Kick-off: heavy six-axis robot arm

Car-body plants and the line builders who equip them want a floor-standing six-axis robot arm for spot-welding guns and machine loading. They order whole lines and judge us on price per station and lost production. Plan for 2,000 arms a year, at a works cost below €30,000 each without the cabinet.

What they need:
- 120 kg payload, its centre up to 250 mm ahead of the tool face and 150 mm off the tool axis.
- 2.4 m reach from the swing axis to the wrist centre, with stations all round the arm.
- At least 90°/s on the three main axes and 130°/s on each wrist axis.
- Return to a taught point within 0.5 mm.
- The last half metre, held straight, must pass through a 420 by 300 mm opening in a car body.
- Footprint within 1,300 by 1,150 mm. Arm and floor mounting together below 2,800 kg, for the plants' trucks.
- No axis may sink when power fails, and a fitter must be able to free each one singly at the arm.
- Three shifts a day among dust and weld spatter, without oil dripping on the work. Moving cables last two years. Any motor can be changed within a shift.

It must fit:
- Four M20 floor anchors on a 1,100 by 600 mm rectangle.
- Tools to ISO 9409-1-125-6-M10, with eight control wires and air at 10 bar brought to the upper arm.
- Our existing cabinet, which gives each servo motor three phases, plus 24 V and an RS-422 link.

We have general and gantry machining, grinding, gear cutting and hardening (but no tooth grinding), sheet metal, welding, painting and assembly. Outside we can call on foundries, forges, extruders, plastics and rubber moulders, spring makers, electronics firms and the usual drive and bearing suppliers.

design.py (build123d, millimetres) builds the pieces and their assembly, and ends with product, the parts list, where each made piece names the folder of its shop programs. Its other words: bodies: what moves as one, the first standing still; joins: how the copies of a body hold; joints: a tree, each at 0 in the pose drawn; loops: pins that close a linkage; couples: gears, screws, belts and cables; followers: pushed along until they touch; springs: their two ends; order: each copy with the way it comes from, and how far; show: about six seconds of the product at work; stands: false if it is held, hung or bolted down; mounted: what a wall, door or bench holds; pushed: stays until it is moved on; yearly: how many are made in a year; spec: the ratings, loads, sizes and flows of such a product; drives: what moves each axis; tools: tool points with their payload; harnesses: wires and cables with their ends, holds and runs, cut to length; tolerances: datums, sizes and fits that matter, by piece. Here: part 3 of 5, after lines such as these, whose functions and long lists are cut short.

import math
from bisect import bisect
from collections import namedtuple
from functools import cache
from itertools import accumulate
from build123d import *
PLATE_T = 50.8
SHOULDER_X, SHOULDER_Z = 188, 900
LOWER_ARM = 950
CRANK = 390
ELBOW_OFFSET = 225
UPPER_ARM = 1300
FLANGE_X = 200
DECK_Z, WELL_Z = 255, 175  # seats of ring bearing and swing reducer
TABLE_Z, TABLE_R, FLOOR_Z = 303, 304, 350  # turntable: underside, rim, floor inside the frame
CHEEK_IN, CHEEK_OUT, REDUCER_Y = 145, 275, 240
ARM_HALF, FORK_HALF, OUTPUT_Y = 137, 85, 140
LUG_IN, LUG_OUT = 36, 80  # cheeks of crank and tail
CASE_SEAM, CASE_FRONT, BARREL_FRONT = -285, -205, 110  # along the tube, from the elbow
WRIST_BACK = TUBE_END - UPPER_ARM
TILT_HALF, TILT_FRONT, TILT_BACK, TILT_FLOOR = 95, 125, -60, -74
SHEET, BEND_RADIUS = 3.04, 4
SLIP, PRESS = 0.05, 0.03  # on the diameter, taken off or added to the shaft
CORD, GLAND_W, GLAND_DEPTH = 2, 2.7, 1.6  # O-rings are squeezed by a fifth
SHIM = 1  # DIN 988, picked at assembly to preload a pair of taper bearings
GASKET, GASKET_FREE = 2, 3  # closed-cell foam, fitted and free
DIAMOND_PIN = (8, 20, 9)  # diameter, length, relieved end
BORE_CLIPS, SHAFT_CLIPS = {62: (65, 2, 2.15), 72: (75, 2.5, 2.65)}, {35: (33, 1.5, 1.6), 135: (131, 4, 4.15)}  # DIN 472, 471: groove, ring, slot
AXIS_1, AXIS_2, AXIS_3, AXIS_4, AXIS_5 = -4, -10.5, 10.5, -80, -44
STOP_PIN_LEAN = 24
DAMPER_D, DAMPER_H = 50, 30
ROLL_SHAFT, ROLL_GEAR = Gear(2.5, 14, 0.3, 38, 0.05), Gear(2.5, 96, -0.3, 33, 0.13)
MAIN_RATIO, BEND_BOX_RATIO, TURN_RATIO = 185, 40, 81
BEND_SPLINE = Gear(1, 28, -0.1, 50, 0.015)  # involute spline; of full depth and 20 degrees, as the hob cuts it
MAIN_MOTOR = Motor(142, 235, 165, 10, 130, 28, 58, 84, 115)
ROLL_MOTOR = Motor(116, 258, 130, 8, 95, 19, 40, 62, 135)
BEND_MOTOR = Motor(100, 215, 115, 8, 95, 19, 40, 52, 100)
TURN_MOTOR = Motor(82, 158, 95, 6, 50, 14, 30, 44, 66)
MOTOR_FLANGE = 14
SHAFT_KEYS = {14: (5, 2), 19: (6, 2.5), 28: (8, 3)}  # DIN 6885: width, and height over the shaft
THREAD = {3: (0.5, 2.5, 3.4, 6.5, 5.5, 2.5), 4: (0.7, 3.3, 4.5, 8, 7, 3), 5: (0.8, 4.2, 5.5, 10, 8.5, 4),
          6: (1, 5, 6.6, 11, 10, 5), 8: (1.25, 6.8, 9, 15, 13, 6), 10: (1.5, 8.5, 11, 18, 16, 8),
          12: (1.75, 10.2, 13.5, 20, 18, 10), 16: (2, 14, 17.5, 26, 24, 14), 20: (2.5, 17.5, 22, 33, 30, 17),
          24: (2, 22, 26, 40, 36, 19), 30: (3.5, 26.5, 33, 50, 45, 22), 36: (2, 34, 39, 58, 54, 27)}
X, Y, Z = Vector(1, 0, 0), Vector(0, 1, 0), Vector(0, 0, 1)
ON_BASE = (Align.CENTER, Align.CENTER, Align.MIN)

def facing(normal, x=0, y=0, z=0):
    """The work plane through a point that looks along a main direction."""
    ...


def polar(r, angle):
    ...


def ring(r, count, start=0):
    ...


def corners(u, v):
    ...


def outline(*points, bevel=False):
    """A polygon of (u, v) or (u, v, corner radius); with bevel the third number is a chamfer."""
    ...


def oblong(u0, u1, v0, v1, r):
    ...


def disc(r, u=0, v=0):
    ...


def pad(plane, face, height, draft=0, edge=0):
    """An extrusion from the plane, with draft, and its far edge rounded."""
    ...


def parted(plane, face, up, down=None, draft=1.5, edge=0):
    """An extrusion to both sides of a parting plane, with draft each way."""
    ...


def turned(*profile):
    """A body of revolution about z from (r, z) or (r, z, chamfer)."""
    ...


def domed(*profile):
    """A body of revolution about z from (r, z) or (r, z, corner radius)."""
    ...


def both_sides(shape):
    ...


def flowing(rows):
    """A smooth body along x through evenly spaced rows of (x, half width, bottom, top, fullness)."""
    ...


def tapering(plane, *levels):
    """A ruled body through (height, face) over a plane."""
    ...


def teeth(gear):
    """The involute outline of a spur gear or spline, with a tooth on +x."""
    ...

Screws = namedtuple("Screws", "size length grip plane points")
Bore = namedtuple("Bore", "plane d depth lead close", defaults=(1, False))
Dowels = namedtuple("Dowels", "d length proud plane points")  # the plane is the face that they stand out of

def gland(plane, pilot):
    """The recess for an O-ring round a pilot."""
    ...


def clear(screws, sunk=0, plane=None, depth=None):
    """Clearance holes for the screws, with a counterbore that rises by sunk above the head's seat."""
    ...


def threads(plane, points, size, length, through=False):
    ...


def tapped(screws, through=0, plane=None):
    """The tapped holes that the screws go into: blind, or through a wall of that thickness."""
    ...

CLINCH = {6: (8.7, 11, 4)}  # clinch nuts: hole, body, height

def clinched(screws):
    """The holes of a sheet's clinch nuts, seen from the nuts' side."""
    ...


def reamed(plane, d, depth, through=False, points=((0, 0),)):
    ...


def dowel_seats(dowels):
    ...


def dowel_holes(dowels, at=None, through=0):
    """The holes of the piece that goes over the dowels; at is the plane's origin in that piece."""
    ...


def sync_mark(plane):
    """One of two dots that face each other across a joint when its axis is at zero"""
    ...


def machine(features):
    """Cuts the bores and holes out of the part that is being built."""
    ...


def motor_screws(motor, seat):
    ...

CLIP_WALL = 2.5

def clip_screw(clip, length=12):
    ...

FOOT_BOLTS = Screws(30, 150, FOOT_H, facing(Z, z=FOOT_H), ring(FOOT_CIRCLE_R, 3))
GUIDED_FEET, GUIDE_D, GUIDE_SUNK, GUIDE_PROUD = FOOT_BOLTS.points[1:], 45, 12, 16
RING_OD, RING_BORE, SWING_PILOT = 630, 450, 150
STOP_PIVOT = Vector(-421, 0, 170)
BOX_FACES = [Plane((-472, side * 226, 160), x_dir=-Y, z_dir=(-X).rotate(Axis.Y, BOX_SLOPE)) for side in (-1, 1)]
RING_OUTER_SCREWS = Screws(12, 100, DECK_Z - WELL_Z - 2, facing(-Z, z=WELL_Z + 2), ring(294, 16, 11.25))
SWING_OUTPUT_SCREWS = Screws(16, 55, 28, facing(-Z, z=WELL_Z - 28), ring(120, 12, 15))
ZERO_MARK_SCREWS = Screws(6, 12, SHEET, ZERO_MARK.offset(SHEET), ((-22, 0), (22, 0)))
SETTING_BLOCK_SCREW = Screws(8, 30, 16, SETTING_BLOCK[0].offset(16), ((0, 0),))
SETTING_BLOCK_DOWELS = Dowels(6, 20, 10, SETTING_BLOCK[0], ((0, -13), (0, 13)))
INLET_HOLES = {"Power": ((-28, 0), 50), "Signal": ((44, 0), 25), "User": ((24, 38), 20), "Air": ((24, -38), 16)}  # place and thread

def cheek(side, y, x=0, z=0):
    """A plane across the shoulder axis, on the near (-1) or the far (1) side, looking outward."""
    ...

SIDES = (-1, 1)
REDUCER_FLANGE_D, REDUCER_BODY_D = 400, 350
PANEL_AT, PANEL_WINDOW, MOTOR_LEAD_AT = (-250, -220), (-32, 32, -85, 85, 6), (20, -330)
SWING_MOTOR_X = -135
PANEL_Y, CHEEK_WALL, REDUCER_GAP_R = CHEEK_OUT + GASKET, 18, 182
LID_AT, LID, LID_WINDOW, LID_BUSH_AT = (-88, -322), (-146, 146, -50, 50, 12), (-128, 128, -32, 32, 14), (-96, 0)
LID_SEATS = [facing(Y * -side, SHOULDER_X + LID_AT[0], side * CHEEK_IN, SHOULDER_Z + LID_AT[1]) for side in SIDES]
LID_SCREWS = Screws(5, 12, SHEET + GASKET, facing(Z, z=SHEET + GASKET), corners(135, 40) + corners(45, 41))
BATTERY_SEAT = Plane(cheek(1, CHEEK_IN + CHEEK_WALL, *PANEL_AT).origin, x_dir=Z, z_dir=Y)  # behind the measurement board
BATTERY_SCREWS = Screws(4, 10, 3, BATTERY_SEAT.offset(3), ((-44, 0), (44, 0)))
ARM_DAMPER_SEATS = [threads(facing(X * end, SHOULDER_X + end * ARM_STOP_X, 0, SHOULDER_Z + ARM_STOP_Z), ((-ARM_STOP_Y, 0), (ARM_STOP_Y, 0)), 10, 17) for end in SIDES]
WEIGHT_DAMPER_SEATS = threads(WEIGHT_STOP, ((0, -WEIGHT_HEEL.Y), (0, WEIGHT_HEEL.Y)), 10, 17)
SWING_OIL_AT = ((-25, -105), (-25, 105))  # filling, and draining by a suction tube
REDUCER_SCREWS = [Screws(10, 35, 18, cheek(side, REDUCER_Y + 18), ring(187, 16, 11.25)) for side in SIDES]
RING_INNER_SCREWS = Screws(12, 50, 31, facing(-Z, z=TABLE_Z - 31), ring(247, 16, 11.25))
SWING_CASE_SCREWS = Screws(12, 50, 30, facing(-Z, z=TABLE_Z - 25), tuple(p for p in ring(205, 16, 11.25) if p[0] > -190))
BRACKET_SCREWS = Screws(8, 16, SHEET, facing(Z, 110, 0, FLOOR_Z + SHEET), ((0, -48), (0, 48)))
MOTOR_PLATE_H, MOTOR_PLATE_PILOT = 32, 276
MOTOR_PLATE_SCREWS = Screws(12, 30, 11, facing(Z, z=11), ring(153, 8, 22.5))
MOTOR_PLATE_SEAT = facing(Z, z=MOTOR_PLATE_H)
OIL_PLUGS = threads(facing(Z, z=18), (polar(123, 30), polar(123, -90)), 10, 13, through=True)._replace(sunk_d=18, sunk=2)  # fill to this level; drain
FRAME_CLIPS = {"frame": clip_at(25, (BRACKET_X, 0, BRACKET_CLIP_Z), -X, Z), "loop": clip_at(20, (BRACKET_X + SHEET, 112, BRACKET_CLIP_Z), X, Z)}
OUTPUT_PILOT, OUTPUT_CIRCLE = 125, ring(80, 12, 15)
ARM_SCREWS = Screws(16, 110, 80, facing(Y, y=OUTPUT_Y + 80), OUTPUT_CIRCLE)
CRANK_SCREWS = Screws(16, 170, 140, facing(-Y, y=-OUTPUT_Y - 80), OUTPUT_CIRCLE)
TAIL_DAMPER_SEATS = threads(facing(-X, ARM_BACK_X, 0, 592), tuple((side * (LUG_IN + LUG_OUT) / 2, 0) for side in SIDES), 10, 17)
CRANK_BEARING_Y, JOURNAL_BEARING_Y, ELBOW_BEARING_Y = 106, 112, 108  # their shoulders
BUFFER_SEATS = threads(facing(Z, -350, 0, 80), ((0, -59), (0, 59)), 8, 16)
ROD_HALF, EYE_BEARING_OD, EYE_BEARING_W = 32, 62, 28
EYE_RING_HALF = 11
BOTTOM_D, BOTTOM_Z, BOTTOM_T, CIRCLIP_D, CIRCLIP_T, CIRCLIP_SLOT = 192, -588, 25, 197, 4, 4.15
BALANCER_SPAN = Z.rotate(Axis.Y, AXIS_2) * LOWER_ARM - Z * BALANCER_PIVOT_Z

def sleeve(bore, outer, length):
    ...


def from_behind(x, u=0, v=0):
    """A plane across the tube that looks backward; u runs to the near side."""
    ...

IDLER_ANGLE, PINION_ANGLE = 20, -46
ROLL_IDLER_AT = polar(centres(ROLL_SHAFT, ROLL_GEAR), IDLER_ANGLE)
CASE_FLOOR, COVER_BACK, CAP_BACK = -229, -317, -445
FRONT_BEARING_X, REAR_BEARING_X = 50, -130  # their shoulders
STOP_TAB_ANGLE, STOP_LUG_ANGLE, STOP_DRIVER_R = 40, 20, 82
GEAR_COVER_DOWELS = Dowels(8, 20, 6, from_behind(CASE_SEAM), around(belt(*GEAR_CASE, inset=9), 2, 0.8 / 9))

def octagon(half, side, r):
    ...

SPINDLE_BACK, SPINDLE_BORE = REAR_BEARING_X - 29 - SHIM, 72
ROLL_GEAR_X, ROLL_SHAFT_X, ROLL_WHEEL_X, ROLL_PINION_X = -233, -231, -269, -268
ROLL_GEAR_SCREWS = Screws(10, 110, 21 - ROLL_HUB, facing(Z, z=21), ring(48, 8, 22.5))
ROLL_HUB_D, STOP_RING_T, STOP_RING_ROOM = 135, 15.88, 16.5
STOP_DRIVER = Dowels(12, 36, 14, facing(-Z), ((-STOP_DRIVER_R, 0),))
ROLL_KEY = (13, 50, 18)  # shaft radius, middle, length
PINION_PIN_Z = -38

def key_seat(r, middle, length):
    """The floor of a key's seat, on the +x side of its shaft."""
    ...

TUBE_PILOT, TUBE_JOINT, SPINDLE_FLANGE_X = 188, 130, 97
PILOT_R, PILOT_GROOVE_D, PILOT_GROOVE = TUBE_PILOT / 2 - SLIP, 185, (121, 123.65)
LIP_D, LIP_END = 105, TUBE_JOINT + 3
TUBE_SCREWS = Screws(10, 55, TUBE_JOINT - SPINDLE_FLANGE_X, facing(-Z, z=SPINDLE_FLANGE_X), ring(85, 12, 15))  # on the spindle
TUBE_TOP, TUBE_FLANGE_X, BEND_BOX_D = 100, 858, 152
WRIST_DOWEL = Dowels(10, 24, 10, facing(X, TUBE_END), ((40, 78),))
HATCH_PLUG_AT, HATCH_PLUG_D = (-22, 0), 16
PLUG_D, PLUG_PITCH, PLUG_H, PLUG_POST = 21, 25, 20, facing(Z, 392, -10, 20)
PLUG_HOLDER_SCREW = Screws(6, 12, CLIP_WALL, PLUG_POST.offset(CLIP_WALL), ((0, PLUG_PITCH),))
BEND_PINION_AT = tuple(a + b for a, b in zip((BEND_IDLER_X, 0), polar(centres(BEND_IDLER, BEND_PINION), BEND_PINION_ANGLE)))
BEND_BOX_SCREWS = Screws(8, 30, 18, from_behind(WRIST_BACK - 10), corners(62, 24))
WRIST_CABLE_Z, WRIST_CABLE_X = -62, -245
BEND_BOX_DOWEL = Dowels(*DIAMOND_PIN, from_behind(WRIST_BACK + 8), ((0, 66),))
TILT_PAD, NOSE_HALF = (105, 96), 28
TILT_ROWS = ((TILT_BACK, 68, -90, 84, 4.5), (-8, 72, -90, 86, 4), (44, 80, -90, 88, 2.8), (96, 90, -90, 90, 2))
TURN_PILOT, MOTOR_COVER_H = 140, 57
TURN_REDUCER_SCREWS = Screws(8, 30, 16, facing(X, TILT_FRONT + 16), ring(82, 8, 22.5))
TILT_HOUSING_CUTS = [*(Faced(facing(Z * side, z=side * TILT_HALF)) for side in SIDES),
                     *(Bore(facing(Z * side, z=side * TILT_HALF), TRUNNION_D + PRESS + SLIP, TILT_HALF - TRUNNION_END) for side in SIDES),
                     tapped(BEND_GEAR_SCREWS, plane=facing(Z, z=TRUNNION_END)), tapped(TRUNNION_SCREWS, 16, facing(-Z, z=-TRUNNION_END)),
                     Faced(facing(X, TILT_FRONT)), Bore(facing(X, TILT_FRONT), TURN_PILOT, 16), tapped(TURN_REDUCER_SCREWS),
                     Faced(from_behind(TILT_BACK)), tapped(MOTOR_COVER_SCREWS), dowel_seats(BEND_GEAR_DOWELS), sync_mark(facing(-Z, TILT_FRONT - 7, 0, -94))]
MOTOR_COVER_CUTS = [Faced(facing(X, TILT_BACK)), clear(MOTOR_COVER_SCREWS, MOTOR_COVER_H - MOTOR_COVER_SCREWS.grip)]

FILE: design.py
@cache
def tilt_housing_skin():
    with BuildPart() as housing:
        add(flowing(TILT_ROWS))
        add(Plane.YZ * domed((0, 84), (84, 84), (94, 96, 5), (94, TILT_FRONT), (0, TILT_FRONT)))
        add(parted(Plane.XY, disc(56), TILT_HALF))
        # On each side a raised band runs up to the pad that meets the damper
        band = outline((TILT_BACK + 4, 60), (TILT_FRONT, 60), (TILT_FRONT, TILT_PAD[1]), (TILT_PAD[0] - DAMPER_D / 2, TILT_PAD[1], 20), (TILT_BACK + 4, 70))
        add(both_sides(parted(Plane.XY, band, NOSE_HALF, draft=1)))
        add(both_sides(parted(Plane.XY, outline((-20, 60), (80, 60), (80, 94), (0, 90, 10)), 5, draft=3)))  # with a rib along it
    return housing.part


@cache
def tilt_housing_rooms():
    with BuildPart() as room:
        add(tapering(Plane.YZ, (TILT_BACK - 5, oblong(-48, 48, TILT_FLOOR, 58, 14)), (40, oblong(-50, 50, TILT_FLOOR, 58, 14)), (112, oblong(-54, 54, -56, 56, 30))))
        add(pad(facing(-Z, z=-60), disc(19), 40))
    return room.part


def make_tilt_housing():
    with BuildPart() as housing:
        add(tilt_housing_skin())
        add(tilt_housing_rooms(), mode=Mode.SUBTRACT)
        machine(TILT_HOUSING_CUTS)
    return housing.part


@cache
def motor_cover_skin():
    seat = from_behind(TILT_BACK)
    with BuildPart() as cover:
        add(pad(seat, oblong(-66, 66, -88, 82, 38), 11, 2))
        add(pad(seat.offset(11), oblong(-56, 56, -86, 76, 30), MOTOR_COVER_H - 11, 3, 20))
    return cover.part


def motor_cover_rooms():
    return pad(from_behind(TILT_BACK), oblong(-48, 48, -80, 70, 24), MOTOR_COVER_H - 6, 2.5, 15)


def make_motor_cover():
    with BuildPart() as cover:
        add(motor_cover_skin())
        add(motor_cover_rooms(), mode=Mode.SUBTRACT)
        machine(MOTOR_COVER_CUTS)
    return cover.part


# Tool flange to ISO 9409-1-125-6-M10: recess 80 H7, pin hole 10 H7, rim 160 h8; its face is z = 0
FLANGE_T = 26
TOOL_FLANGE = ((15, -FLANGE_T, 0.5), (74, -FLANGE_T, 1), (74, -16), (80, -16, 1), (80, 0, 1), (40, 0, 0.5), (40, -8), (15, -8))
FLANGE_SCREWS = Screws(8, 25, 9, facing(Z, z=9 - FLANGE_T), ring(30, 8, 22.5))
FLANGE_DOWEL = Dowels(*DIAMOND_PIN, facing(Z, z=FLANGE_X - FLANGE_T), ((47, 0),))  # in the reducer, in line with the pin hole
TOOL_FLANGE_CUTS = [clear(FLANGE_SCREWS, 9), threads(Plane.XY, ring(62.5, 6, 30), 10, 18), reamed(Plane.XY, 10, 12, points=((62.5, 0),)),
                    dowel_holes(FLANGE_DOWEL, (0, 0, -FLANGE_T)), sync_mark(facing(-Y, 0, -74, 5 - FLANGE_T))]


def make_tool_flange():
    with BuildPart() as flange:
        add(turned(*TOOL_FLANGE))
        machine(TOOL_FLANGE_CUTS)
    return flange.part


# ---------------------------------------------------------------- bought pieces
@cache
def cap_screw(size, length):
    """ISO 4762"""
    head, key = THREAD[size][4:]
    with BuildPart() as screw:
        add(turned((0, -length), (size / 2, -length, 0.6), (size / 2, 0), (head / 2, 0), (head / 2, size, size / 10), (0, size)))
        with BuildSketch(Plane.XY.offset(size)):
            RegularPolygon(key / 2, 6, major_radius=False)
        extrude(amount=-0.55 * size, mode=Mode.SUBTRACT)
    return screw.part


def socket_head(profile, key, depth):
    with BuildPart() as screw:
        add(turned(*profile))
        with BuildSketch(Plane.XY.offset(profile[-1][1])):
            RegularPolygon(key / 2, 6, major_radius=False)
        extrude(amount=-depth, mode=Mode.SUBTRACT)
    return screw.part


def make_pivot_screw():
    return socket_head(((0, -87), (10, -87, 1), (10, -60), (12.48, -60), (12.48, 0), (18, 0), (18, 16, 1.5), (0, 16)), 12, 9)


def make_set_screw():
    """ISO 4026"""
    return socket_head(((0, -12), (4, -12, 0.6), (4, 0), (0, 0)), 4, 5)


def screw_plug():
    return socket_head(((0, -9), (5, -9, 0.5), (5, 0), (8, 0), (8, 4, 0.5), (0, 4)), 5, 4)


def headless_plug():
    return socket_head(((0, -10), (6, -10, 0.8), (6, 0), (0, 0)), 6, 5)


def make_grease_nipple():
    """DIN 71412 A"""
    with BuildPart() as nipple:
        add(turned((0, -5.5), (3, -5.5, 0.5), (3, 4), (2.2, 6), (3.25, 8), (2.2, 10), (0, 10)))
        with BuildSketch():
            RegularPolygon(3.5, 6, major_radius=False)
        extrude(amount=3)
    return nipple.part


def dowel_pin(d, length):
    """ISO 2338"""
    return turned((0, 0), (d / 2, 0, d / 12), (d / 2, length, d / 12), (0, length))


def split_ring(bore, outer, width, gap):
    with BuildPart() as split_piece:
        add(sleeve(bore, outer, width))
        Box(outer, gap, width, align=(Align.MIN, Align.CENTER, Align.MIN), mode=Mode.SUBTRACT)
    return split_piece.part


def bore_clip(d):
    """DIN 472, without its lugs"""
    groove, thickness = BORE_CLIPS[d][:2]
    return split_ring(groove - 11, groove - 0.1, thickness, 12)


def shaft_clip(d):
    """DIN 471, without its lugs"""
    groove, thickness = SHAFT_CLIPS[d][:2]
    return split_ring(groove + 0.1, groove + 5 * thickness, thickness, 6)


def diamond_pin(d, length, proud):
    """Round where it is pressed in; what stands out is relieved to two lands, on the y axis."""
    r, land = d / 2, d / 16
    with BuildPart() as pin:
        add(dowel_pin(d, length))
        with BuildSketch(Plane.XY.offset(length - proud)):
            Circle(d)
            Polygon((land, -r), (0.7 * r, 0), (land, r), (0, r + 1), (-land, r), (-0.7 * r, 0), (-land, -r), (0, -r - 1), mode=Mode.SUBTRACT)
        extrude(amount=proud, mode=Mode.SUBTRACT)
    return pin.part


def spring_pin(d, length):
    """ISO 8752, as it sits in its hole"""
    with BuildPart() as pin:
        add(turned((0.3 * d, 0), (d / 2, 0, d / 10), (d / 2, length, d / 10), (0.3 * d, length)))
        Box(d, d / 20, length, align=(Align.MIN, Align.CENTER, Align.MIN), mode=Mode.SUBTRACT)
    return pin.part


def clinch_nut(size):
    hole, body, height = CLINCH[size]
    return turned((size / 2, -0.9), (hole / 2, -0.9), (hole / 2, 0), (body / 2, 0), (body / 2, height), (size / 2, height))


def o_ring(bore):
    with BuildPart() as seal:
        Torus((bore + CORD) / 2, CORD / 2)
    return seal.part


def eye_bolt(size, shank, collar, eye):
    """DIN 580"""
    with BuildPart() as bolt:
        add(turned((0, -shank), (size / 2, -shank, 0.6), (size / 2, 0), (collar / 2, 0), (collar / 2, 0.6 * size, size / 4), (0, 0.6 * size)))
        with Locations((0, 0, eye / 2 + 1)):
            Torus((eye + collar) / 4, (eye - collar) / 4, rotation=(90, 0, 0))
    return bolt.part


def shaft_seal(d, outer, width):
    """Its closed side lies on z = 0."""
    return turned((d / 2 + 1.5, 0), (outer / 2, 0), (outer / 2, width, 0.5), (outer / 2 - 2, width), (outer / 2 - 2, 2), (d / 2 + 3.5, 2),
                  (d / 2 + 3.5, width - 1), (d / 2 + 1, width - 1), (d / 2, width - 2), (d / 2, width - 3))


def ball_outer(d, outer, width, rows=1):
    with BuildPart() as race:
        add(sleeve(outer - 0.36 * (outer - d), outer, width))
        with Locations(*((0, 0, width * (k + 0.5) / rows) for k in range(rows))):
            Torus((d + outer) / 4, 0.135 * (outer - d) + 0.04, mode=Mode.SUBTRACT)
    return race.part


def ball_inner(d, outer, width, rows=1):
    """The inner ring, with each row of balls as one ring."""
    with BuildPart() as race:
        add(sleeve(d, d + 0.38 * (outer - d), width))
        with Locations(*((0, 0, width * (k + 0.5) / rows) for k in range(rows))):
            Torus((d + outer) / 4, 0.135 * (outer - d))
    return race.part


def roller_outer(d, outer, width):
    rib, track = outer / 2 - 0.17 * (outer - d), outer / 2 - 0.1 * (outer - d)
    return turned((rib, 0), (outer / 2, 0, 0.6), (outer / 2, width, 0.6), (rib, width), (rib, width - 2.5), (track, width - 2.5), (track, 2.5), (rib, 2.5))


def roller_inner(d, outer, width):
    """The inner ring, with its rollers as one ring."""
    rib, track = d / 2 + 0.18 * (outer - d), outer / 2 - 0.1 * (outer - d) - 0.03
    return turned((d / 2, 0, 0.6), (rib, 0), (rib, 2.54), (track, 2.54), (track, width - 2.54), (rib, width - 2.54), (rib, width), (d / 2, width, 0.6))


def taper_cup(d, outer, width):
    """Its back lies on z = 0."""
    r = outer / 2 - 0.21 * (outer - d)
    return turned((r, 0), (outer / 2, 0, 1), (outer / 2, 0.8 * width), (r + 0.2 * width, 0.8 * width))


def taper_cone(d, outer, width):
    """The inner ring, with its rollers as one ring; its back lies on z = width."""
    r, rib = outer / 2 - 0.21 * (outer - d) - 0.04, d / 2 + 0.2 * (outer - d)
    return turned((d / 2, 1.5), (d / 2 + 4, 1.5), (d / 2 + 4, 0.2 * width), (r + 0.025 * width, 0.1 * width), (r + 0.19 * width, 0.76 * width),
                  (rib, 0.86 * width), (rib, width), (d / 2, width, 1))


def ball_of(bore, ball, width):
    with BuildPart() as inner:
        Sphere(ball / 2)
        Cylinder(ball, width, mode=Mode.INTERSECT)
        Cylinder(bore / 2, width, mode=Mode.SUBTRACT)
    return inner.part


def make_eye_bearing_ring():
    with BuildPart() as race:
        Cylinder(EYE_BEARING_OD / 2, 2 * EYE_RING_HALF)
        Sphere(26.55, mode=Mode.SUBTRACT)
    return race.part


def make_rod_end():
    with BuildPart() as end:
        Cylinder(30, 22, rotation=(90, 0, 0))
        add(turned((0, 20), (10.5, 20), (10.5, 34), (12, 37), (12, 94, 1), (0, 94)))
        Sphere(21.48, rotation=(90, 0, 0), mode=Mode.SUBTRACT)
    return end.part


def make_circlip():
    return split_ring(CIRCLIP_D - 21, CIRCLIP_D - 0.1, CIRCLIP_T, 30)


def make_buffer():
    return turned((0, -12), (4, -12), (4, 0), (17, 0), (17, 50, 2), (6, 50), (6, 35), (0, 35))


def make_damper():
    return turned((0, -14), (5, -14, 0.6), (5, 0), (DAMPER_D / 2, 0), (DAMPER_D / 2, DAMPER_H, 4), (0, DAMPER_H))


def make_cheek_cord():
    with BuildPart() as cord:
        Torus((REDUCER_BODY_D / 2 + REDUCER_GAP_R) / 2, 5)
    return cord.part


def end_cap(d, width):
    return turned((0, -1.5), (d / 2 - 1.5, -1.5), (d / 2 - 1.5, -width), (d / 2, -width, 0.5), (d / 2, 0), (0, 0))


def make_hatch_plug():
    r = HATCH_PLUG_D / 2
    return turned((0, -7), (r - 0.5, -7), (r + 0.6, -SHEET), (r, -SHEET), (r, 0), (r + 4, 0), (r + 4, 5, 2), (0, 5))


def grommet(bore):
    return turned((bore / 2, -12, 2), (20.5, -12, 2), (20.5, 0), (25, 0), (25, 4, 2), (bore / 2, 4, 2))


TIE_MOUNT_H = 6.5


def p_clip(d):
    with BuildPart() as clip:
        with BuildSketch(Plane.YZ):
            Rectangle(d / 2 + 18, CLIP_WALL, align=Align.MIN)
            with Locations((0, d / 2 + CLIP_WALL)):
                Circle(d / 2 + CLIP_WALL - 0.1)
                Circle(d / 2, mode=Mode.SUBTRACT)
        extrude(amount=7.5, both=True)
        with Locations((0, d / 2 + 10, 0)):
            Hole(3.2, CLIP_WALL)
    return clip.part


def make_tie_mount():  # the bundle lies along x, on the bridge
    with BuildPart() as saddle:
        Box(25, 25, 2, align=ON_BASE)
        Box(12, 6, TIE_MOUNT_H, align=ON_BASE)
        with Locations((0, 0, 2)):
            Box(6, 6, 2.5, align=ON_BASE, mode=Mode.SUBTRACT)
    return saddle.part


def make_plug_holder():  # the plugs lie along x
    with BuildPart() as holder:
        with BuildSketch(Plane.YZ):
            Rectangle(3 * PLUG_PITCH - 1, PLUG_H + 6, align=(Align.CENTER, Align.MIN))
            with Locations((0, PLUG_H)):
                with GridLocations(PLUG_PITCH, 0, 3, 1):
                    Circle(PLUG_D / 2, mode=Mode.SUBTRACT)
                    Polygon((-9.9, 3), (9.9, 3), (11.2, 6), (-11.2, 6), align=None, mode=Mode.SUBTRACT)
                with GridLocations(PLUG_PITCH, 0, 2, 1):
                    Rectangle(1, PLUG_D, mode=Mode.SUBTRACT)
        extrude(amount=8, both=True)
        machine([clear(PLUG_HOLDER_SCREW, PLUG_H / 2, facing(Z, z=CLIP_WALL))])
    return holder.part


def make_battery():
    with BuildPart() as pack:
        Box(100, 16, 3, align=ON_BASE)
        with Locations(*BATTERY_SCREWS.points):
            Hole(2.25)
        add(pad(Plane.XY, oblong(-36, 36, -28, 28, 4), 22, edge=3))
    return pack.part


def panel_socket(kind, height):
    """A round socket that a nut holds from behind; the panel's face is z = 0."""
    r = INLET_HOLES[kind][1] / 2
    return turned((0, -22), (r, -22, 1), (r, 0), (r + 6, 0), (r + 6, 5), (r + 2, 5), (r + 2, height, 1), (r - 1, height), (r - 1, height / 2), (0, height / 2))


def make_air_socket():
    r = INLET_HOLES["Air"][1] / 2
    return turned((3, -22), (r, -22, 1), (r, 0), (r + 3, 0), (r + 3, 14, 1), (6.5, 14, 0.5), (6.5, 3), (3, 3))


def socket_nut(kind):
    d = INLET_HOLES[kind][1]
    return thin_nut(d, round(1.2 * d), 5)


def thin_nut(d, flats, height):
    with BuildPart() as nut:
        with BuildSketch():
            RegularPolygon(flats / 2, 6, major_radius=False)
            Circle(d / 2, mode=Mode.SUBTRACT)
        extrude(amount=height)
    return nut.part


def make_lock_nut():
    with BuildPart() as nut:
        add(turned((30, 0), (40, 0, 3), (40, 11), (30, 11)))
        with PolarLocations(40, 4):
            Box(6, 7, 30, mode=Mode.SUBTRACT)
    return nut.part


def motor_sockets(motor):
    """Mouths of the power and the resolver socket, with their diameters."""
    if motor is MAIN_MOTOR:
        return [(facing(-Y, x, -motor.side / 2 - 14, z), d) for x, z, d in ((31, 130, 23), (-16, 170, 12))]
    return [(facing(Z, x, 8, motor.length + 10), d) for x, d in ((-14, 17), (14, 12))]

def motor_case(motor):
    half, room, wall = motor.side / 2, motor.side / 2 - 7, motor.stack + 46
    side = (motor.circle / 2 - THREAD[motor.screw][4] / 2 - 1.5) * math.sqrt(2) - half
    with BuildPart() as case:
        add(pad(Plane.XY, oblong(-half, half, -half, half, motor.side / 7), MOTOR_FLANGE))
        add(pad(Plane.XY.offset(MOTOR_FLANGE), octagon(half, side, 6), motor.length - MOTOR_FLANGE, edge=3))
        add(pad(facing(-Z), disc((motor.spigot - SLIP) / 2), 3.5))
        if motor is MAIN_MOTOR:  # connection box, and a rail on each side
            add(pad(facing(-Y, 0, -30, 150), oblong(-45, 45, -45, 75, 5), half - 26))
            add(pad(Plane.XY.offset(40), oblong(-half - 7, half + 7, -26, 26, 3), motor.length - 44))
        if motor is ROLL_MOTOR:
            add(pad(facing(Y, 0, 20, motor.length - 70), oblong(-36, 36, -66, 66, 5), half - 6, edge=3))
            add(pad(Plane.XY.offset(70), oblong(-half + 1, half - 1, -half + 1, half - 1, 26), motor.length - 74))
            add(pad(Plane.XY.offset(168), oblong(-half - 3, half + 3, -26, 26, 3), motor.length - 172))
            add([pad(facing(Y, u, half + 14, motor.length - 70 + v), disc(3.5), 2, edge=0.8) for u, v in corners(28, 58)])  # the lid's screws
            add([pad(facing(-X, -half - 3, v, 176), disc(3.5), 2, edge=0.8) for v in (-14, 14)])
            add(pad(Plane.XY.offset(181), oblong(-40, 40, half + 13, half + 16, 1), 1.5), mode=Mode.SUBTRACT)  # seam between its two lids
        add([pad(mouth.offset(-11), disc(d / 2), 11) for mouth, d in motor_sockets(motor)])
        journal = motor.shaft / 2 + 0.03
        add(turned((0, -4), (journal, -4), (journal, 16), (room, 16), (room, wall), (journal, wall), (journal, wall + 8), (room, wall + 8),
                   (room, motor.length - 7), (0, motor.length - 7)), mode=Mode.SUBTRACT)
        machine([clear(motor_screws(motor, Plane.XY))])
    return case.part


def motor_stator(motor):
    r, room, end = motor.rotor / 2 + 0.7, motor.side / 2 - 7, 31 + motor.stack
    return turned((r + 1, 19, 2), (room - 2, 19, 2), (room - 2, 31), (room, 31), (room, end), (room - 2, end), (room - 2, end + 12, 2), (r + 1, end + 12, 2), (r, end), (r, 31))


def motor_rotor(motor):
    r, end, wall = motor.shaft / 2, 31 + motor.stack, motor.stack + 46
    with BuildPart() as rotor:
        add(turned((0, -motor.reach), (r, -motor.reach, 1), (r, 16.05), (r + 4, 16.05), (r + 4, 31), (motor.rotor / 2, 31), (motor.rotor / 2, end), (r + 4, end),
                   (r + 4, wall - 0.05), (r, wall - 0.05), (r, wall + 9), (motor.rotor / 2, wall + 9), (motor.rotor / 2, wall + 13), (r, wall + 13),
                   (r, motor.length - 9), (0, motor.length - 9)))
        if motor is ROLL_MOTOR:
            machine([reamed(facing(X, r, 0, ROLL_PINION_X - PINION_PIN_Z - CASE_FRONT), 5, 2 * r, through=True)])
        else:
            add(shaft_key(motor, 0))
    return rotor.part


def shaft_key(motor, play):
    width, height = SHAFT_KEYS[motor.shaft]
    half, top = width / 2 + play, motor.shaft / 2 + height + play
    return pad(Plane.XY.offset(3 - motor.reach), outline((0, -half), (top, -half), (top, half), (0, half)), motor.reach - 9)


def motor_brake(motor):
    r, room, z = motor.shaft / 2 + 1, motor.side / 2 - 7, motor.stack + 54
    return turned((motor.rotor / 2 + 1, z), (room, z), (room, motor.length - 23), (r, motor.length - 23), (r, z + 5.2), (motor.rotor / 2 + 1, z + 5.2))


def motor_resolver(motor):
    r = motor.shaft / 2 + 0.5
    return turned((r, motor.length - 21), (r + 14, motor.length - 21), (r + 14, motor.length - 7), (r, motor.length - 7))


def input_gear(motor, d, start, end):
    """A reducer's input, keyed on the motor's shaft; z counts from the motor's flange."""
    with BuildPart() as gear:
        add(turned((0, end), (d / 2, end, 1), (d / 2, start), (motor.shaft / 2, start, 0.5), (motor.shaft / 2, -motor.reach), (0, -motor.reach)))
        add(shaft_key(motor, 0.02), mode=Mode.SUBTRACT)
    return gear.part


def drilled(profile, cuts):
    with BuildPart() as piece:
        add(turned(*profile))
        machine(cuts)
    return piece.part


RING_NIPPLES = [threads(Plane((*polar(RING_OD / 2 - 0.5, a), DECK_Z + 23), x_dir=Z, z_dir=(*polar(1, a), 0)), ((0, 0),), 6, 8)._replace(sunk_d=14, sunk=1)
                for a in (-106, -86, -66)]
RING_OUTER_CUTS = [tapped(RING_OUTER_SCREWS, 44), *RING_NIPPLES]
SWING_OIL_PLUGS = threads(facing(Z, z=TABLE_Z + 5), SWING_OIL_AT, 10, 14)._replace(depth=72)
TURN_OIL_PLUGS = [threads(facing(X * side, side * 92, 0, TILT_FRONT + 12), ((0, 0),), 10, 12)._replace(depth=80, sunk_d=18, sunk=2) for side in SIDES]
SWING_MOTOR_SEAT = facing(Z, SWING_MOTOR_X, 0, TABLE_Z + 5)
SWING_CASE_CUTS = [clear(SWING_CASE_SCREWS), gland(SWING_MOTOR_SEAT, MAIN_MOTOR.spigot), Bore(SWING_MOTOR_SEAT, MAIN_MOTOR.spigot, 5, 0),
                   Bore(SWING_MOTOR_SEAT, 48.2, 72, 0), tapped(motor_screws(MAIN_MOTOR, SWING_MOTOR_SEAT)), SWING_OIL_PLUGS]
SWING_OUTPUT_CUTS = [tapped(SWING_OUTPUT_SCREWS)]
REDUCER_CASE_CUTS = [clear(REDUCER_SCREWS[0], plane=facing(Z, z=18)), tapped(MOTOR_PLATE_SCREWS, plane=facing(Z, z=18))]
BEND_MOTOR_SEAT = from_behind(WRIST_BACK - 10)
BEND_BOX_CUTS = [clear(BEND_BOX_SCREWS), Bore(BEND_MOTOR_SEAT, BEND_MOTOR.spigot, 5), Bore(BEND_MOTOR_SEAT, 32.2, 134, 0), tapped(motor_screws(BEND_MOTOR, BEND_MOTOR_SEAT)),
                 dowel_holes(BEND_BOX_DOWEL)]
TURN_MOTOR_SEAT = facing(-Z, z=TILT_FRONT - 13)
TURN_CASE_CUTS = [clear(TURN_REDUCER_SCREWS, 9, facing(Z, z=TILT_FRONT + 16)), gland(TURN_MOTOR_SEAT, TURN_MOTOR.spigot),
                  Bore(TURN_MOTOR_SEAT, TURN_MOTOR.spigot, 5, 0), tapped(motor_screws(TURN_MOTOR, TURN_MOTOR_SEAT)), *TURN_OIL_PLUGS,
                  sync_mark(facing(-Y, 0, -73, TILT_FRONT + 42))]
TURN_OUTPUT_CUTS = [tapped(FLANGE_SCREWS, plane=facing(Z, z=FLANGE_X - FLANGE_T)), dowel_seats(FLANGE_DOWEL)]


def make_ring_bearing_outer():
    mid, r = DECK_Z + 23, (RING_OD - 2 * SLIP) / 2
    return drilled(((271, DECK_Z), (r, DECK_Z, 1), (r, DECK_Z + 44, 2), (271, DECK_Z + 44), (271, mid + 11.05), (282.05, mid), (271, mid - 11.05)), RING_OUTER_CUTS)


def make_ring_bearing_inner():
    mid = DECK_Z + 23
    return drilled(((RING_BORE / 2, DECK_Z + 4), (269, DECK_Z + 4), (269, mid - 13), (282, mid), (269, mid + 13), (269, TABLE_Z), (RING_BORE / 2, TABLE_Z, 1)), [clear(RING_INNER_SCREWS, 13)])


def make_swing_reducer_case():
    top, r = TABLE_Z + 5, (RING_BORE - 2 * SLIP) / 2
    return drilled(((50, top, 4), (50, 236), (168, 236), (168, 208), (150.05, 208), (150.05, 190), (185, 190, 3), (185, top - 30), (r, top - 30, 1), (r, top, 1)), SWING_CASE_CUTS)


def make_swing_reducer_output():
    r = (SWING_PILOT - SLIP) / 2
    return drilled(((50, WELL_Z - 8, 4), (r, WELL_Z - 8, 1), (r, WELL_Z), (150, WELL_Z), (150, 208.05), (167.95, 208.05), (167.95, 235.95), (50, 235.95)), SWING_OUTPUT_CUTS)


def make_shoulder_reducer_case():
    r, pilot = (REDUCER_BODY_D - 2 * SLIP) / 2, (MOTOR_PLATE_PILOT - 2 * SLIP) / 2
    return drilled(((130.05, -90), (r, -90, 2), (r, 0), (199, 0, 1), (199, 18), (pilot, 18), (pilot, 22, 1), (130.05, 22), (130.05, -15), (155, -15), (155, -75), (130.05, -75)), REDUCER_CASE_CUTS)


def make_shoulder_reducer_output():
    face, r = OUTPUT_Y - REDUCER_Y, (OUTPUT_PILOT - SLIP) / 2
    profile = ((0, face), (54, face), (54, face - 6), (r, face - 6, 1), (r, face), (130, face), (130, -74.95), (154.95, -74.95), (154.95, -15.05), (130, -15.05),
               (130, 10), (24.1, 10), (24.1, -46), (0, -46))
    return drilled(profile, [clear(ARM_SCREWS, 30, facing(Z, z=-20))])


def make_bend_gearbox_case():
    with BuildPart() as case:
        add(Plane.YZ * turned((0, WRIST_BACK - 10), ((BEND_BOX_D - SLIP) / 2, WRIST_BACK - 10, 1), ((BEND_BOX_D - SLIP) / 2, WRIST_BACK + 8, 1), (39, WRIST_BACK + 8),
                              (39, -285, 4), (0, -285)))
        add(facing(X, y=24) * turned((0, -358), (48, -358, 8), (48, -234, 6), (0, -234)))  # the hypoid stage stands to one side
        add(pad(BEND_MOTOR_SEAT.offset(-18), oblong(-14, 14, -90, WRIST_CABLE_Z + 12, 8), 18), mode=Mode.SUBTRACT)
        with Locations(BEND_PINION_AT):
            Cylinder(22.05, 100, mode=Mode.SUBTRACT)
            Cylinder(33.05, 40.1, mode=Mode.SUBTRACT)
        machine(BEND_BOX_CUTS)
    return case.part


def make_bend_gearbox_output():
    spaces = BEND_SPLINE._replace(addendum=1.2, shift=BEND_SPLINE.shift - 0.015)  # 0.01 narrower than the teeth
    with BuildPart() as hub:
        add(turned((13.1, -40), (22, -40), (22, -20), (33, -20), (33, 20), (22, 20), (22, 42), (13.1, 42, 1.5)))
        extrude(Pos(0, 0, -12) * Face(teeth(spaces)), amount=55, dir=Z, mode=Mode.SUBTRACT)
    return hub.part


def make_turn_reducer_case():
    z, r = TILT_FRONT, (TURN_PILOT - SLIP) / 2
    return drilled(((13.1, z - 13), (r, z - 13, 1), (r, z), (93, z, 1), (93, z + 25, 2), (73, z + 25), (73, z + 47, 1), (56.05, z + 47), (56.05, z + 40), (65, z + 40),
                    (65, z + 22), (13.1, z + 22)), TURN_CASE_CUTS)


def make_turn_reducer_output():
    z, face = TILT_FRONT, FLANGE_X - FLANGE_T
    return drilled(((0, z + 22.05), (64.95, z + 22.05), (64.95, z + 39.95), (56, z + 39.95), (56, face), (14.98, face), (14.98, face + 6, 0.5), (0, face + 6)), TURN_OUTPUT_CUTS)


# ---------------------------------------------------------------- where the links stand
FRAME = Pos(0, 0, PLATE_T)
BASE = FRAME * Rot(0, 0, -AXIS_1)
SHOULDER = FRAME * Pos(SHOULDER_X, 0, SHOULDER_Z)
ARM = SHOULDER * Rot(0, AXIS_2, 0)
LEVER = SHOULDER * Rot(0, AXIS_3, 0)
ROD = LEVER * Pos(-CRANK, 0, 0) * Rot(0, AXIS_2 - AXIS_3, 0)
ELBOW = ARM * Pos(0, 0, LOWER_ARM) * Rot(0, AXIS_3 - AXIS_2, 0)
HOUSING = ELBOW * Pos(0, 0, ELBOW_OFFSET)
TUBE = HOUSING * Rot(90 + AXIS_4, 0, 0)
WRIST = TUBE * Pos(UPPER_ARM, 0, 0)
TILT = WRIST * Rot(0, 0, AXIS_5)
TOOL = TILT * facing(X, FLANGE_X).location
STOP = BASE * Pos(STOP_PIVOT) * Rot(STOP_PIN_LEAN, 0, 0)
BALANCER_LEAN = math.degrees(math.atan2(BALANCER_SPAN.X, BALANCER_SPAN.Z))


def on(link, plane, z=0, turn=0):
    return link * plane.location * Pos(0, 0, z) * Rot(0, 0, turn)


def spot(place, x=0, y=0, z=0):
    return [round(v, 3) for v in (place * Pos(x, y, z)).position]


def way(place, direction=Z):
    return [round(v, 7) for v in (place * Pos(direction)).position - place.position]


def meshing(turn, gear, mate, toward):
    """How far the mate is turned, so that it meshes with a gear that lies opposite the direction toward."""
    return toward + 180 + (180 + (toward - turn) * gear.teeth) / mate.teeth


# ---------------------------------------------------------------- the build, step by step
# Screws (class 12.9 in the drives), set screws, stub shafts and lock nuts are set with thread lock, and gear cover and
# side cover with flange sealant; neither these nor the oil and grease are listed
PLACES, SCREW_SIZES, BODIES, JOINS, JOINTS, LOOPS, COUPLES, SPRINGS, DRIVES, ORDER, SOCKETS = {}, {}, {"base": []}, [], [], [], [], [], [], [], {}


def fit(name, body, place):
    """Notes a copy of a piece on its body, and gives its name."""
    PLACES.setdefault(name, []).append(place)
    copy = f"{name}-{len(PLACES[name])}"
    BODIES.setdefault(body, []).append(copy)
    return copy


def put(steps, copies, direction=None, travel=0):
    copies = [copies] if isinstance(copies, str) else copies
    steps.append({"put": copies, **({"from": direction, "travel": travel} if direction else {})})
    return copies[0]


def mount(steps, name, body, place, direction=None, travel=0, press=None):
    """Fits one copy, which comes from a direction of its own frame, and may be pressed into or onto another."""
    copy = put(steps, fit(name, body, place), direction is not None and way(place, direction), travel)
    if press:
        JOINS.append([copy, press, "press"])
    return copy


def mount_group(steps, name, group, direction, travel):
    ORDER.append({"group": name, "steps": group})
    put(steps, "@" + name, direction, travel)


def screw(steps, name, body, link, screws, beside=None):
    """Drives a set of screws; where something stands behind them, each comes in from beside, along that axis of the set."""
    SCREW_SIZES[name] = screws.size, screws.length
    seat, travel = on(link, screws.plane), screws.length + 2
    copies = [fit(name, body, seat * Pos(*point)) for point in screws.points]
    if beside is None:
        return put(steps, copies, way(seat), travel)
    for copy, point in zip(copies, screws.points):
        steps.append({"put": [copy], "path": [way(seat, Z * travel), way(seat, beside * math.copysign(150, beside.dot(Vector(point))))]})


def clinch(steps, body, link, screws, sheet):
    holes = clinched(screws)
    for point in holes.points:
        mount(steps, f"Clinch nut M{screws.size}", body, on(link, holes.plane) * Pos(*point), Z, 5, press=sheet)


def dowel(steps, body, link, dowels, host):
    for point in dowels.points:
        mount(steps, f"Dowel {dowels.d}x{dowels.length}", body, on(link, dowels.plane, dowels.proud - dowels.length) * Pos(*point), Z, dowels.length + 10, press=host)


def clock(steps, body, link, pin, host, centre=(0, 0)):
    """Beside a pilot or a round dowel a diamond pin sets the angle only: its lands stand square to the radius."""
    (u, v), = pin.points
    place = on(link, pin.plane, pin.proud - pin.length) * Pos(u, v) * Rot(0, 0, math.degrees(math.atan2(v - centre[1], u - centre[0])))
    mount(steps, "Diamond pin", body, place, Z, pin.length + 10, press=host)


def screw_in(steps, name, body, link, holes, travel=15):
    """Plugs, nipples or buffers, one in each of the tapped holes."""
    seat = on(link, holes.plane)
    put(steps, [fit(name, body, seat * Pos(*point)) for point in holes.points], way(seat), travel)


def snap_in(steps, name, body, place, travel, host):
    JOINS.append([mount(steps, name, body, place, Z, travel), host, "snap"])


def bush_in(bore, place, wall):
    return {"by": mount(ORDER, f"Grommet {bore}", "frame", place, Z, 25, press=wall), "at": spot(place, z=-4), "along": way(place)}


def socket_in(steps, kind, body, place, wall):
    copy = mount(steps, f"{kind} socket", body, place, Z, 30)
    mount(steps, f"{kind} socket nut", body, place * Pos(0, 0, -wall - 5), -Z, 25)
    return copy, place


def seal(steps, bore, body, seat, direction=Z, travel=10):
    """Lays an O-ring into the gland under a seat."""
    mount(steps, f"O-ring {bore}", body, seat * Pos(0, 0, -GLAND_DEPTH / 2), direction, travel)


def reach_in(steps, moves):
    """The last two pieces come in through an opening: after the move off their seat, these lead out of it."""
    for step in steps[-2:] * bool(moves):
        step["path"] = [[20 * v for v in step.pop("from")], *moves]
        del step["travel"]


def clip_on(steps, body, link, clip, length=12, moves=()):
    copy = mount(steps, f"Cable clip {clip.d}", body, on(link, clip.plane), Z, 10)
    screw(steps, "Short clip screw" if length < 12 else "Long clip screw" if length > 12 else "Clip screw", body, link, clip_screw(clip, length))
    reach_in(steps, [way(link, move) for move in moves])
    return {"by": copy, "at": spot(on(link, clip.plane), z=clip.d / 2 + CLIP_WALL), "along": way(on(link, clip.plane), X)}


def tie_on(steps, body, seat, host):
    copy = mount(steps, "Tie mount", body, seat, Z, 10)
    JOINS.append([copy, host, "glue"])
    return {"tie": copy, "at": spot(seat, z=TIE_MOUNT_H + 5.5), "along": way(seat, X)}


def hinge(name, parent, child, place, axis=Z, **more):
    JOINTS.append({"name": name, "type": "hinge", "on": parent, "moves": child, "at": spot(place), "axis": way(place, axis), **more})


def servo(steps, axis, kind, motor, body, place, rated, peak, speed):
    """Sets the motor of an axis on its seat, and gives the name of its rotor."""
    parts = {part: fit(f"{kind} motor {part}", f"rotor {axis}" if part == "rotor" else body, place) for part in ("case", "stator", "rotor", "brake", "resolver")}
    put(steps, list(parts.values()), way(place) if steps else None, motor.reach + 10)
    hinge(f"rotor {axis}", body, f"rotor {axis}", place)
    DRIVES.append({"joint": f"axis {axis}", "by": [parts["stator"], parts["rotor"]], "rated": rated, "peak": peak, "speed": speed, "brake": True})
    SOCKETS[axis] = parts["case"], [on(place, mouth) for mouth, d in motor_sockets(motor)]
    return parts["rotor"]


def unit_couple(axis, drive, ratio, parts):
    COUPLES.append({"follows": f"rotor {axis}", "drive": drive, "ratio": ratio, "between": [parts[2], parts[1]], "unit": True})


def bearing(steps, name, bodies, place, travel, housing=None, shaft=None):
    """Both rings of a bearing that doesn't come apart."""
    rings = [fit(f"{name} {part}", body, place) for part, body in zip(("outer ring", "inner ring"), bodies)]
    put(steps, rings, way(place), travel)
    JOINS.extend([copy, seat, "press"] for copy, seat in zip(rings, (housing, shaft)) if seat)
    return rings


hinge("axis 1", "base", "frame", FRAME * Pos(0, 0, DECK_Z + 23), range=[-180 - AXIS_1, 180 - AXIS_1])
# The controller also keeps axes 2 and 3 within 65 degrees of each other; each has its whole range here
hinge("axis 2", "frame", "lower arm", SHOULDER, Y, range=[-70 - AXIS_2, 70 - AXIS_2], after={"axis 3": -AXIS_3})
hinge("axis 3", "frame", "crank", SHOULDER, Y, range=[-28 - AXIS_3, 105 - AXIS_3], after={"axis 2": 38.5 - AXIS_2})
hinge("elbow", "lower arm", "upper arm", ELBOW, Y)
hinge("rod foot", "crank", "parallel rod", ROD, Y)
hinge("axis 4", "upper arm", "tube", HOUSING, X, range=[-300 - AXIS_4, 300 - AXIS_4])
hinge("axis 5", "tube", "tilt housing", WRIST, range=[-120 - AXIS_5, 120 - AXIS_5])
hinge("axis 6", "tilt housing", "tool flange", TOOL, range=[-300, 300])
hinge("stop pin", "base", "stop pin", STOP, X, range=[-2 * STOP_PIN_LEAN, 0], holds_by="load")
LOOPS.append({"between": ["parallel rod", "upper arm"], "at": spot(ROD, z=LOWER_ARM), "axis": way(ROD, Y)})
HOLDS = {}

# Axis 1: reducer and ring bearing go under the frame, and that onto the base
turntable, foot = [], []
mount(turntable, "Frame", "frame", FRAME)
swing_motor = on(FRAME, SWING_MOTOR_SEAT, turn=180)
reducer = [fit("Swing reducer case", "frame", FRAME), fit("Swing reducer output", "base", BASE), fit("Swing reducer input", "rotor 1", swing_motor)]
put(turntable, reducer, way(FRAME, -Z), 30)
unit_couple(1, "axis 1", MAIN_RATIO, reducer)
screw(turntable, "Swing case screw", "frame", FRAME, SWING_CASE_SCREWS)
put(turntable, [fit("Ring bearing outer ring", "base", BASE), fit("Ring bearing inner ring", "frame", FRAME)], way(FRAME, -Z), 150)
screw(turntable, "Inner ring screw", "frame", FRAME, RING_INNER_SCREWS)
mount(foot, "Base", "base", BASE)
mount(foot, "Swing shim", "base", BASE, Z, 120)
mount_group(foot, "turntable", turntable, way(BASE), 130)
screw(foot, "Outer ring screw", "base", BASE, RING_OUTER_SCREWS)
screw(foot, "Swing output screw", "base", BASE, SWING_OUTPUT_SCREWS)
mount(ORDER, "Floor plate", "base", BASE)
for point in GUIDED_FEET:
    mount(ORDER, "Guide sleeve", "base", BASE * Pos(*point), Z, 20, press="Floor plate-1")
mount_group(ORDER, "foot", foot, way(BASE), 50)
screw(ORDER, "Foot bolt", "base", BASE, FOOT_BOLTS)
for port in RING_NIPPLES:
    screw_in(ORDER, "Grease nipple", "base", BASE, port)
screw_in(ORDER, "Oil plug", "frame", FRAME, SWING_OIL_PLUGS, 55)
mount(ORDER, "Stop pin", "stop pin", STOP, Z, 160)
mount(ORDER, "Stop pivot", "base", on(BASE, facing(-X, -375, 0, STOP_PIVOT.Z)), Z, 140, press="Base-1")
mount(ORDER, "Zero mark", "base", BASE, Z, 10)
screw(ORDER, "Zero mark screw", "base", BASE, ZERO_MARK_SCREWS)
dowel(ORDER, "base", BASE, SETTING_BLOCK_DOWELS, "Base-1")
mount(ORDER, "Setting block", "base", BASE, Z, 10)
screw(ORDER, "Setting block screw", "base", BASE, SETTING_BLOCK_SCREW)
sockets = []
mount(sockets, "Connector plate", "base", BASE)
INLETS = {kind: socket_in(sockets, kind, "base", on(BASE, BOX_FACES[1], SHEET) * Pos(*at), SHEET) for kind, (at, d) in INLET_HOLES.items()}
for side, word, seat, bore in zip(SIDES, ("near", "far"), LID_SEATS, (12, 16)):
    mount(ORDER, "Lid gasket", "frame", on(FRAME, seat), Z, 10)
    lid = mount(ORDER, "Cheek lid", "frame", on(FRAME, seat), Z, 10)
    screw(ORDER, "Cover screw", "frame", on(FRAME, seat), LID_SCREWS)
    HOLDS[f"{word} cheek"] = bush_in(bore, on(FRAME, seat, GASKET + SHEET) * Pos(*LID_BUSH_AT), lid)
    JOINS.append([mount(ORDER, "Cheek cord", "frame", on(FRAME, cheek(side, CHEEK_IN + 12)), -Z, 25), "Frame-1", "glue"])
for seats in (*ARM_DAMPER_SEATS, WEIGHT_DAMPER_SEATS):
    screw_in(ORDER, "Damper", "frame", FRAME, seats, 20)
seal(ORDER, MAIN_MOTOR.spigot, "frame", swing_motor)
servo(ORDER, 1, "Main", MAIN_MOTOR, "frame", swing_motor, 3800, 9000, 100)
screw(ORDER, "Main motor screw", "frame", FRAME, motor_screws(MAIN_MOTOR, SWING_MOTOR_SEAT))
bracket = []
mount(bracket, "Frame bracket", "frame", FRAME)
for clip in FRAME_CLIPS.values():
    clinch(bracket, "frame", FRAME, clip_screw(clip), "Frame bracket-1")
mount_group(ORDER, "frame bracket", bracket, way(FRAME), 300)
screw(ORDER, "Bracket screw", "frame", FRAME, BRACKET_SCREWS)
mount(ORDER, "Battery", "frame", on(FRAME, BATTERY_SEAT), Z, 130)
screw(ORDER, "Battery screw", "frame", FRAME, BATTERY_SCREWS)

# Axes 2 and 3: the crank goes into the lower arm's foot, both between the cheeks, the drives from outside
arm = []
mount(arm, "Lower arm", "lower arm", ARM)
screw_in(arm, "Damper", "lower arm", ARM, TAIL_DAMPER_SEATS, 20)
mount(arm, "Crank", "crank", LEVER, -X, 300)
mount(arm, "Crank journal", "crank", on(LEVER, facing(Y, y=LUG_OUT)), Z, 100, press="Crank-1")
bearing(arm, "Journal bearing", ("lower arm", "crank"), on(ARM, facing(Y, y=JOURNAL_BEARING_Y)), 40, "Lower arm-1", "Crank journal-1")
rings = bearing(arm, "Crank bearing", ("lower arm", "crank"), on(ARM, facing(-Y, y=-CRANK_BEARING_Y)), 40, "Lower arm-1")
mount(arm, "Crank hub", "crank", on(LEVER, facing(-Y, y=-LUG_OUT)), Z, 80, press=rings[1])
mount_group(ORDER, "lower arm", arm, way(FRAME), 450)
for side, axis, link, body, name, screws in ((1, 2, ARM, "lower arm", "Arm screw", ARM_SCREWS), (-1, 3, LEVER, "crank", "Crank screw", CRANK_SCREWS)):
    case = on(FRAME, cheek(side, REDUCER_Y), turn=90 + 90 * side)
    plate = case * Pos(0, 0, 18)
    seat = on(plate, MOTOR_PLATE_SEAT)
    reducer = [fit("Shoulder reducer case", "frame", case), fit("Shoulder reducer output", body, on(link, facing(Y * side, y=side * REDUCER_Y))),
               fit("Shoulder reducer input", f"rotor {axis}", seat)]
    put(ORDER, reducer, way(case), 150)
    unit_couple(axis, f"axis {axis}", side * MAIN_RATIO, reducer)
    screw(ORDER, "Reducer screw", "frame", FRAME, REDUCER_SCREWS[side > 0])
    screw(ORDER, name, body, link, screws)
    caps = [fit("Sealing cap", body, on(link, screws.plane, 30) * Pos(*point)) for point in screws.points]  # they keep the oil out of the screws' holes
    put(ORDER, caps, way(case), 30)
    JOINS.extend([cap, reducer[1], "press"] for cap in caps)
    seal(ORDER, MOTOR_PLATE_PILOT, "frame", on(plate, facing(-Z)), -Z)
    mount(ORDER, "Motor plate", "frame", plate, Z, 40)
    screw(ORDER, "Motor plate screw", "frame", plate, MOTOR_PLATE_SCREWS)
    screw_in(ORDER, "Oil plug", "frame", plate, OIL_PLUGS)
    seal(ORDER, MAIN_MOTOR.spigot, "frame", seat)
    servo(ORDER, axis, "Main", MAIN_MOTOR, "frame", seat, 3800, 9000, 100)
    screw(ORDER, "Main motor screw", "frame", seat, motor_screws(MAIN_MOTOR, Plane.XY))
    HOLDS[f"bush {axis}"] = bush_in(12, on(FRAME, cheek(side, CHEEK_OUT, *MOTOR_LEAD_AT)), "Frame-1")
screw_in(ORDER, "Buffer", "crank", LEVER, BUFFER_SEATS, 20)

# Axis 4: tube, gears and motor go into the elbow housing on the bench
tube, spindle, upper, shaft, cover, drive = ([] for _ in range(6))
mount(tube, "Tube", "tube", TUBE)
dowel(tube, "tube", TUBE, WRIST_DOWEL, "Tube-1")
tube.append({"put": [fit("Plug holder", "tube", on(TUBE, PLUG_POST))], "path": [way(TUBE, 3 * Z), way(TUBE, 520 * X)]})
screw(tube, "Clip screw", "tube", TUBE, PLUG_HOLDER_SCREW)
seal(tube, LIP_D, "tube", on(TUBE, from_behind(TUBE_JOINT)), Z, 30)
mount(spindle, "Spindle", "tube", on(TUBE, Plane.YZ))
mount(spindle, f"O-ring {PILOT_GROOVE_D}", "tube", on(TUBE, facing(X, sum(PILOT_GROOVE) / 2)), Z, 20)
mount_group(tube, "spindle", spindle, way(TUBE, -X), 30)
screw(tube, "Tube screw", "tube", on(TUBE, Plane.YZ), TUBE_SCREWS)
mount(tube, "Front bearing cone", "tube", on(TUBE, facing(X, FRONT_BEARING_X)), -Z, 270, press="Spindle-1")
mount(upper, "Elbow housing", "upper arm", HOUSING)
round_pin, relieved_pin = (GEAR_COVER_DOWELS._replace(points=[point]) for point in GEAR_COVER_DOWELS.points)
dowel(upper, "upper arm", HOUSING, round_pin, "Elbow housing-1")
clock(upper, "upper arm", HOUSING, relieved_pin, "Elbow housing-1", round_pin.points[0])
mount(upper, "Front bearing cup", "upper arm", on(HOUSING, facing(X, FRONT_BEARING_X)), Z, 60, press="Elbow housing-1")
mount(upper, "Tube seal", "upper arm", on(HOUSING, from_behind(BARREL_FRONT)), -Z, 20, press="Elbow housing-1")
mount(upper, "Rear bearing cup", "upper arm", on(HOUSING, from_behind(REAR_BEARING_X)), Z, 170, press="Elbow housing-1")
mount(upper, "Needle bearing", "upper arm", on(HOUSING, from_behind(CASE_FLOOR + 17, *ROLL_IDLER_AT)), Z, 80, press="Elbow housing-1")
mount_group(upper, "tube", tube, way(HOUSING, X), 290)
mount(upper, "Rear bearing cone", "tube", on(TUBE, from_behind(REAR_BEARING_X)), Z, 170, press="Spindle-1")
mount(upper, "Roll shim", "tube", on(TUBE, from_behind(SPINDLE_BACK + SHIM)), Z, 150)
seal(upper, SPINDLE_BORE, "tube", on(TUBE, from_behind(SPINDLE_BACK)), Z, 150)
roll_gear, geared_stop = on(TUBE, from_behind(ROLL_GEAR_X)), []
mount(geared_stop, "Roll gear", "tube", roll_gear)
mount(geared_stop, "Stop driver", "tube", on(roll_gear, STOP_DRIVER.plane, STOP_DRIVER.proud - STOP_DRIVER.length) * Pos(*STOP_DRIVER.points[0]), Z, 40, press="Roll gear-1")
stop_ring = on(HOUSING, facing(X, ROLL_GEAR_X), (STOP_RING_ROOM - STOP_RING_T) / 2, turn=-90)  # its tab hangs down
mount(geared_stop, "Stop ring", "stop ring", stop_ring, Z, 90)
snap_in(geared_stop, f"Shaft circlip {ROLL_HUB_D}", "tube", on(TUBE, facing(X, ROLL_GEAR_X + STOP_RING_ROOM)), 70, "Roll gear-1")
mount_group(upper, "roll gear", geared_stop, way(roll_gear), 150)
drag = 180 - STOP_TAB_ANGLE / 2 - math.degrees(math.asin(STOP_DRIVER.d / 2 / STOP_DRIVER_R))
hinge("stop ring", "tube", "stop ring", stop_ring * Pos(0, 0, STOP_RING_T / 2), range=[round(AXIS_4 - drag, 1), round(AXIS_4 + drag, 1)], holds_by="load")
screw(upper, "Roll gear screw", "tube", on(TUBE, from_behind(ROLL_GEAR_X)), ROLL_GEAR_SCREWS)
mount(upper, "Seal sleeve", "tube", on(TUBE, from_behind(ROLL_GEAR_X), 13), Z, 50, press="Roll gear-1")
shaft_turn = meshing(-90 - AXIS_4, ROLL_GEAR, ROLL_SHAFT, IDLER_ANGLE)
intermediate = on(HOUSING, from_behind(ROLL_SHAFT_X, *ROLL_IDLER_AT), turn=shaft_turn)
mount(shaft, "Intermediate shaft", "intermediate gear", intermediate)
mount(shaft, "Wheel key", "intermediate gear", on(intermediate, key_seat(*ROLL_KEY)), Z, 10)
mount(shaft, "Intermediate wheel", "intermediate gear", intermediate * Pos(0, 0, ROLL_SHAFT_X - ROLL_WHEEL_X), Z, 45, press="Intermediate shaft-1")
bearing(shaft, "Intermediate bearing", ("upper arm", "intermediate gear"), intermediate * Pos(0, 0, 62), 20, "Gear cover-1", "Intermediate shaft-1")
mount_group(upper, "intermediate gear", shaft, way(intermediate), 80)
mount(cover, "Gear cover", "upper arm", HOUSING)
mount(cover, "Sleeve seal", "upper arm", on(HOUSING, facing(X, COVER_BACK + 8)), Z, 30, press="Gear cover-1")
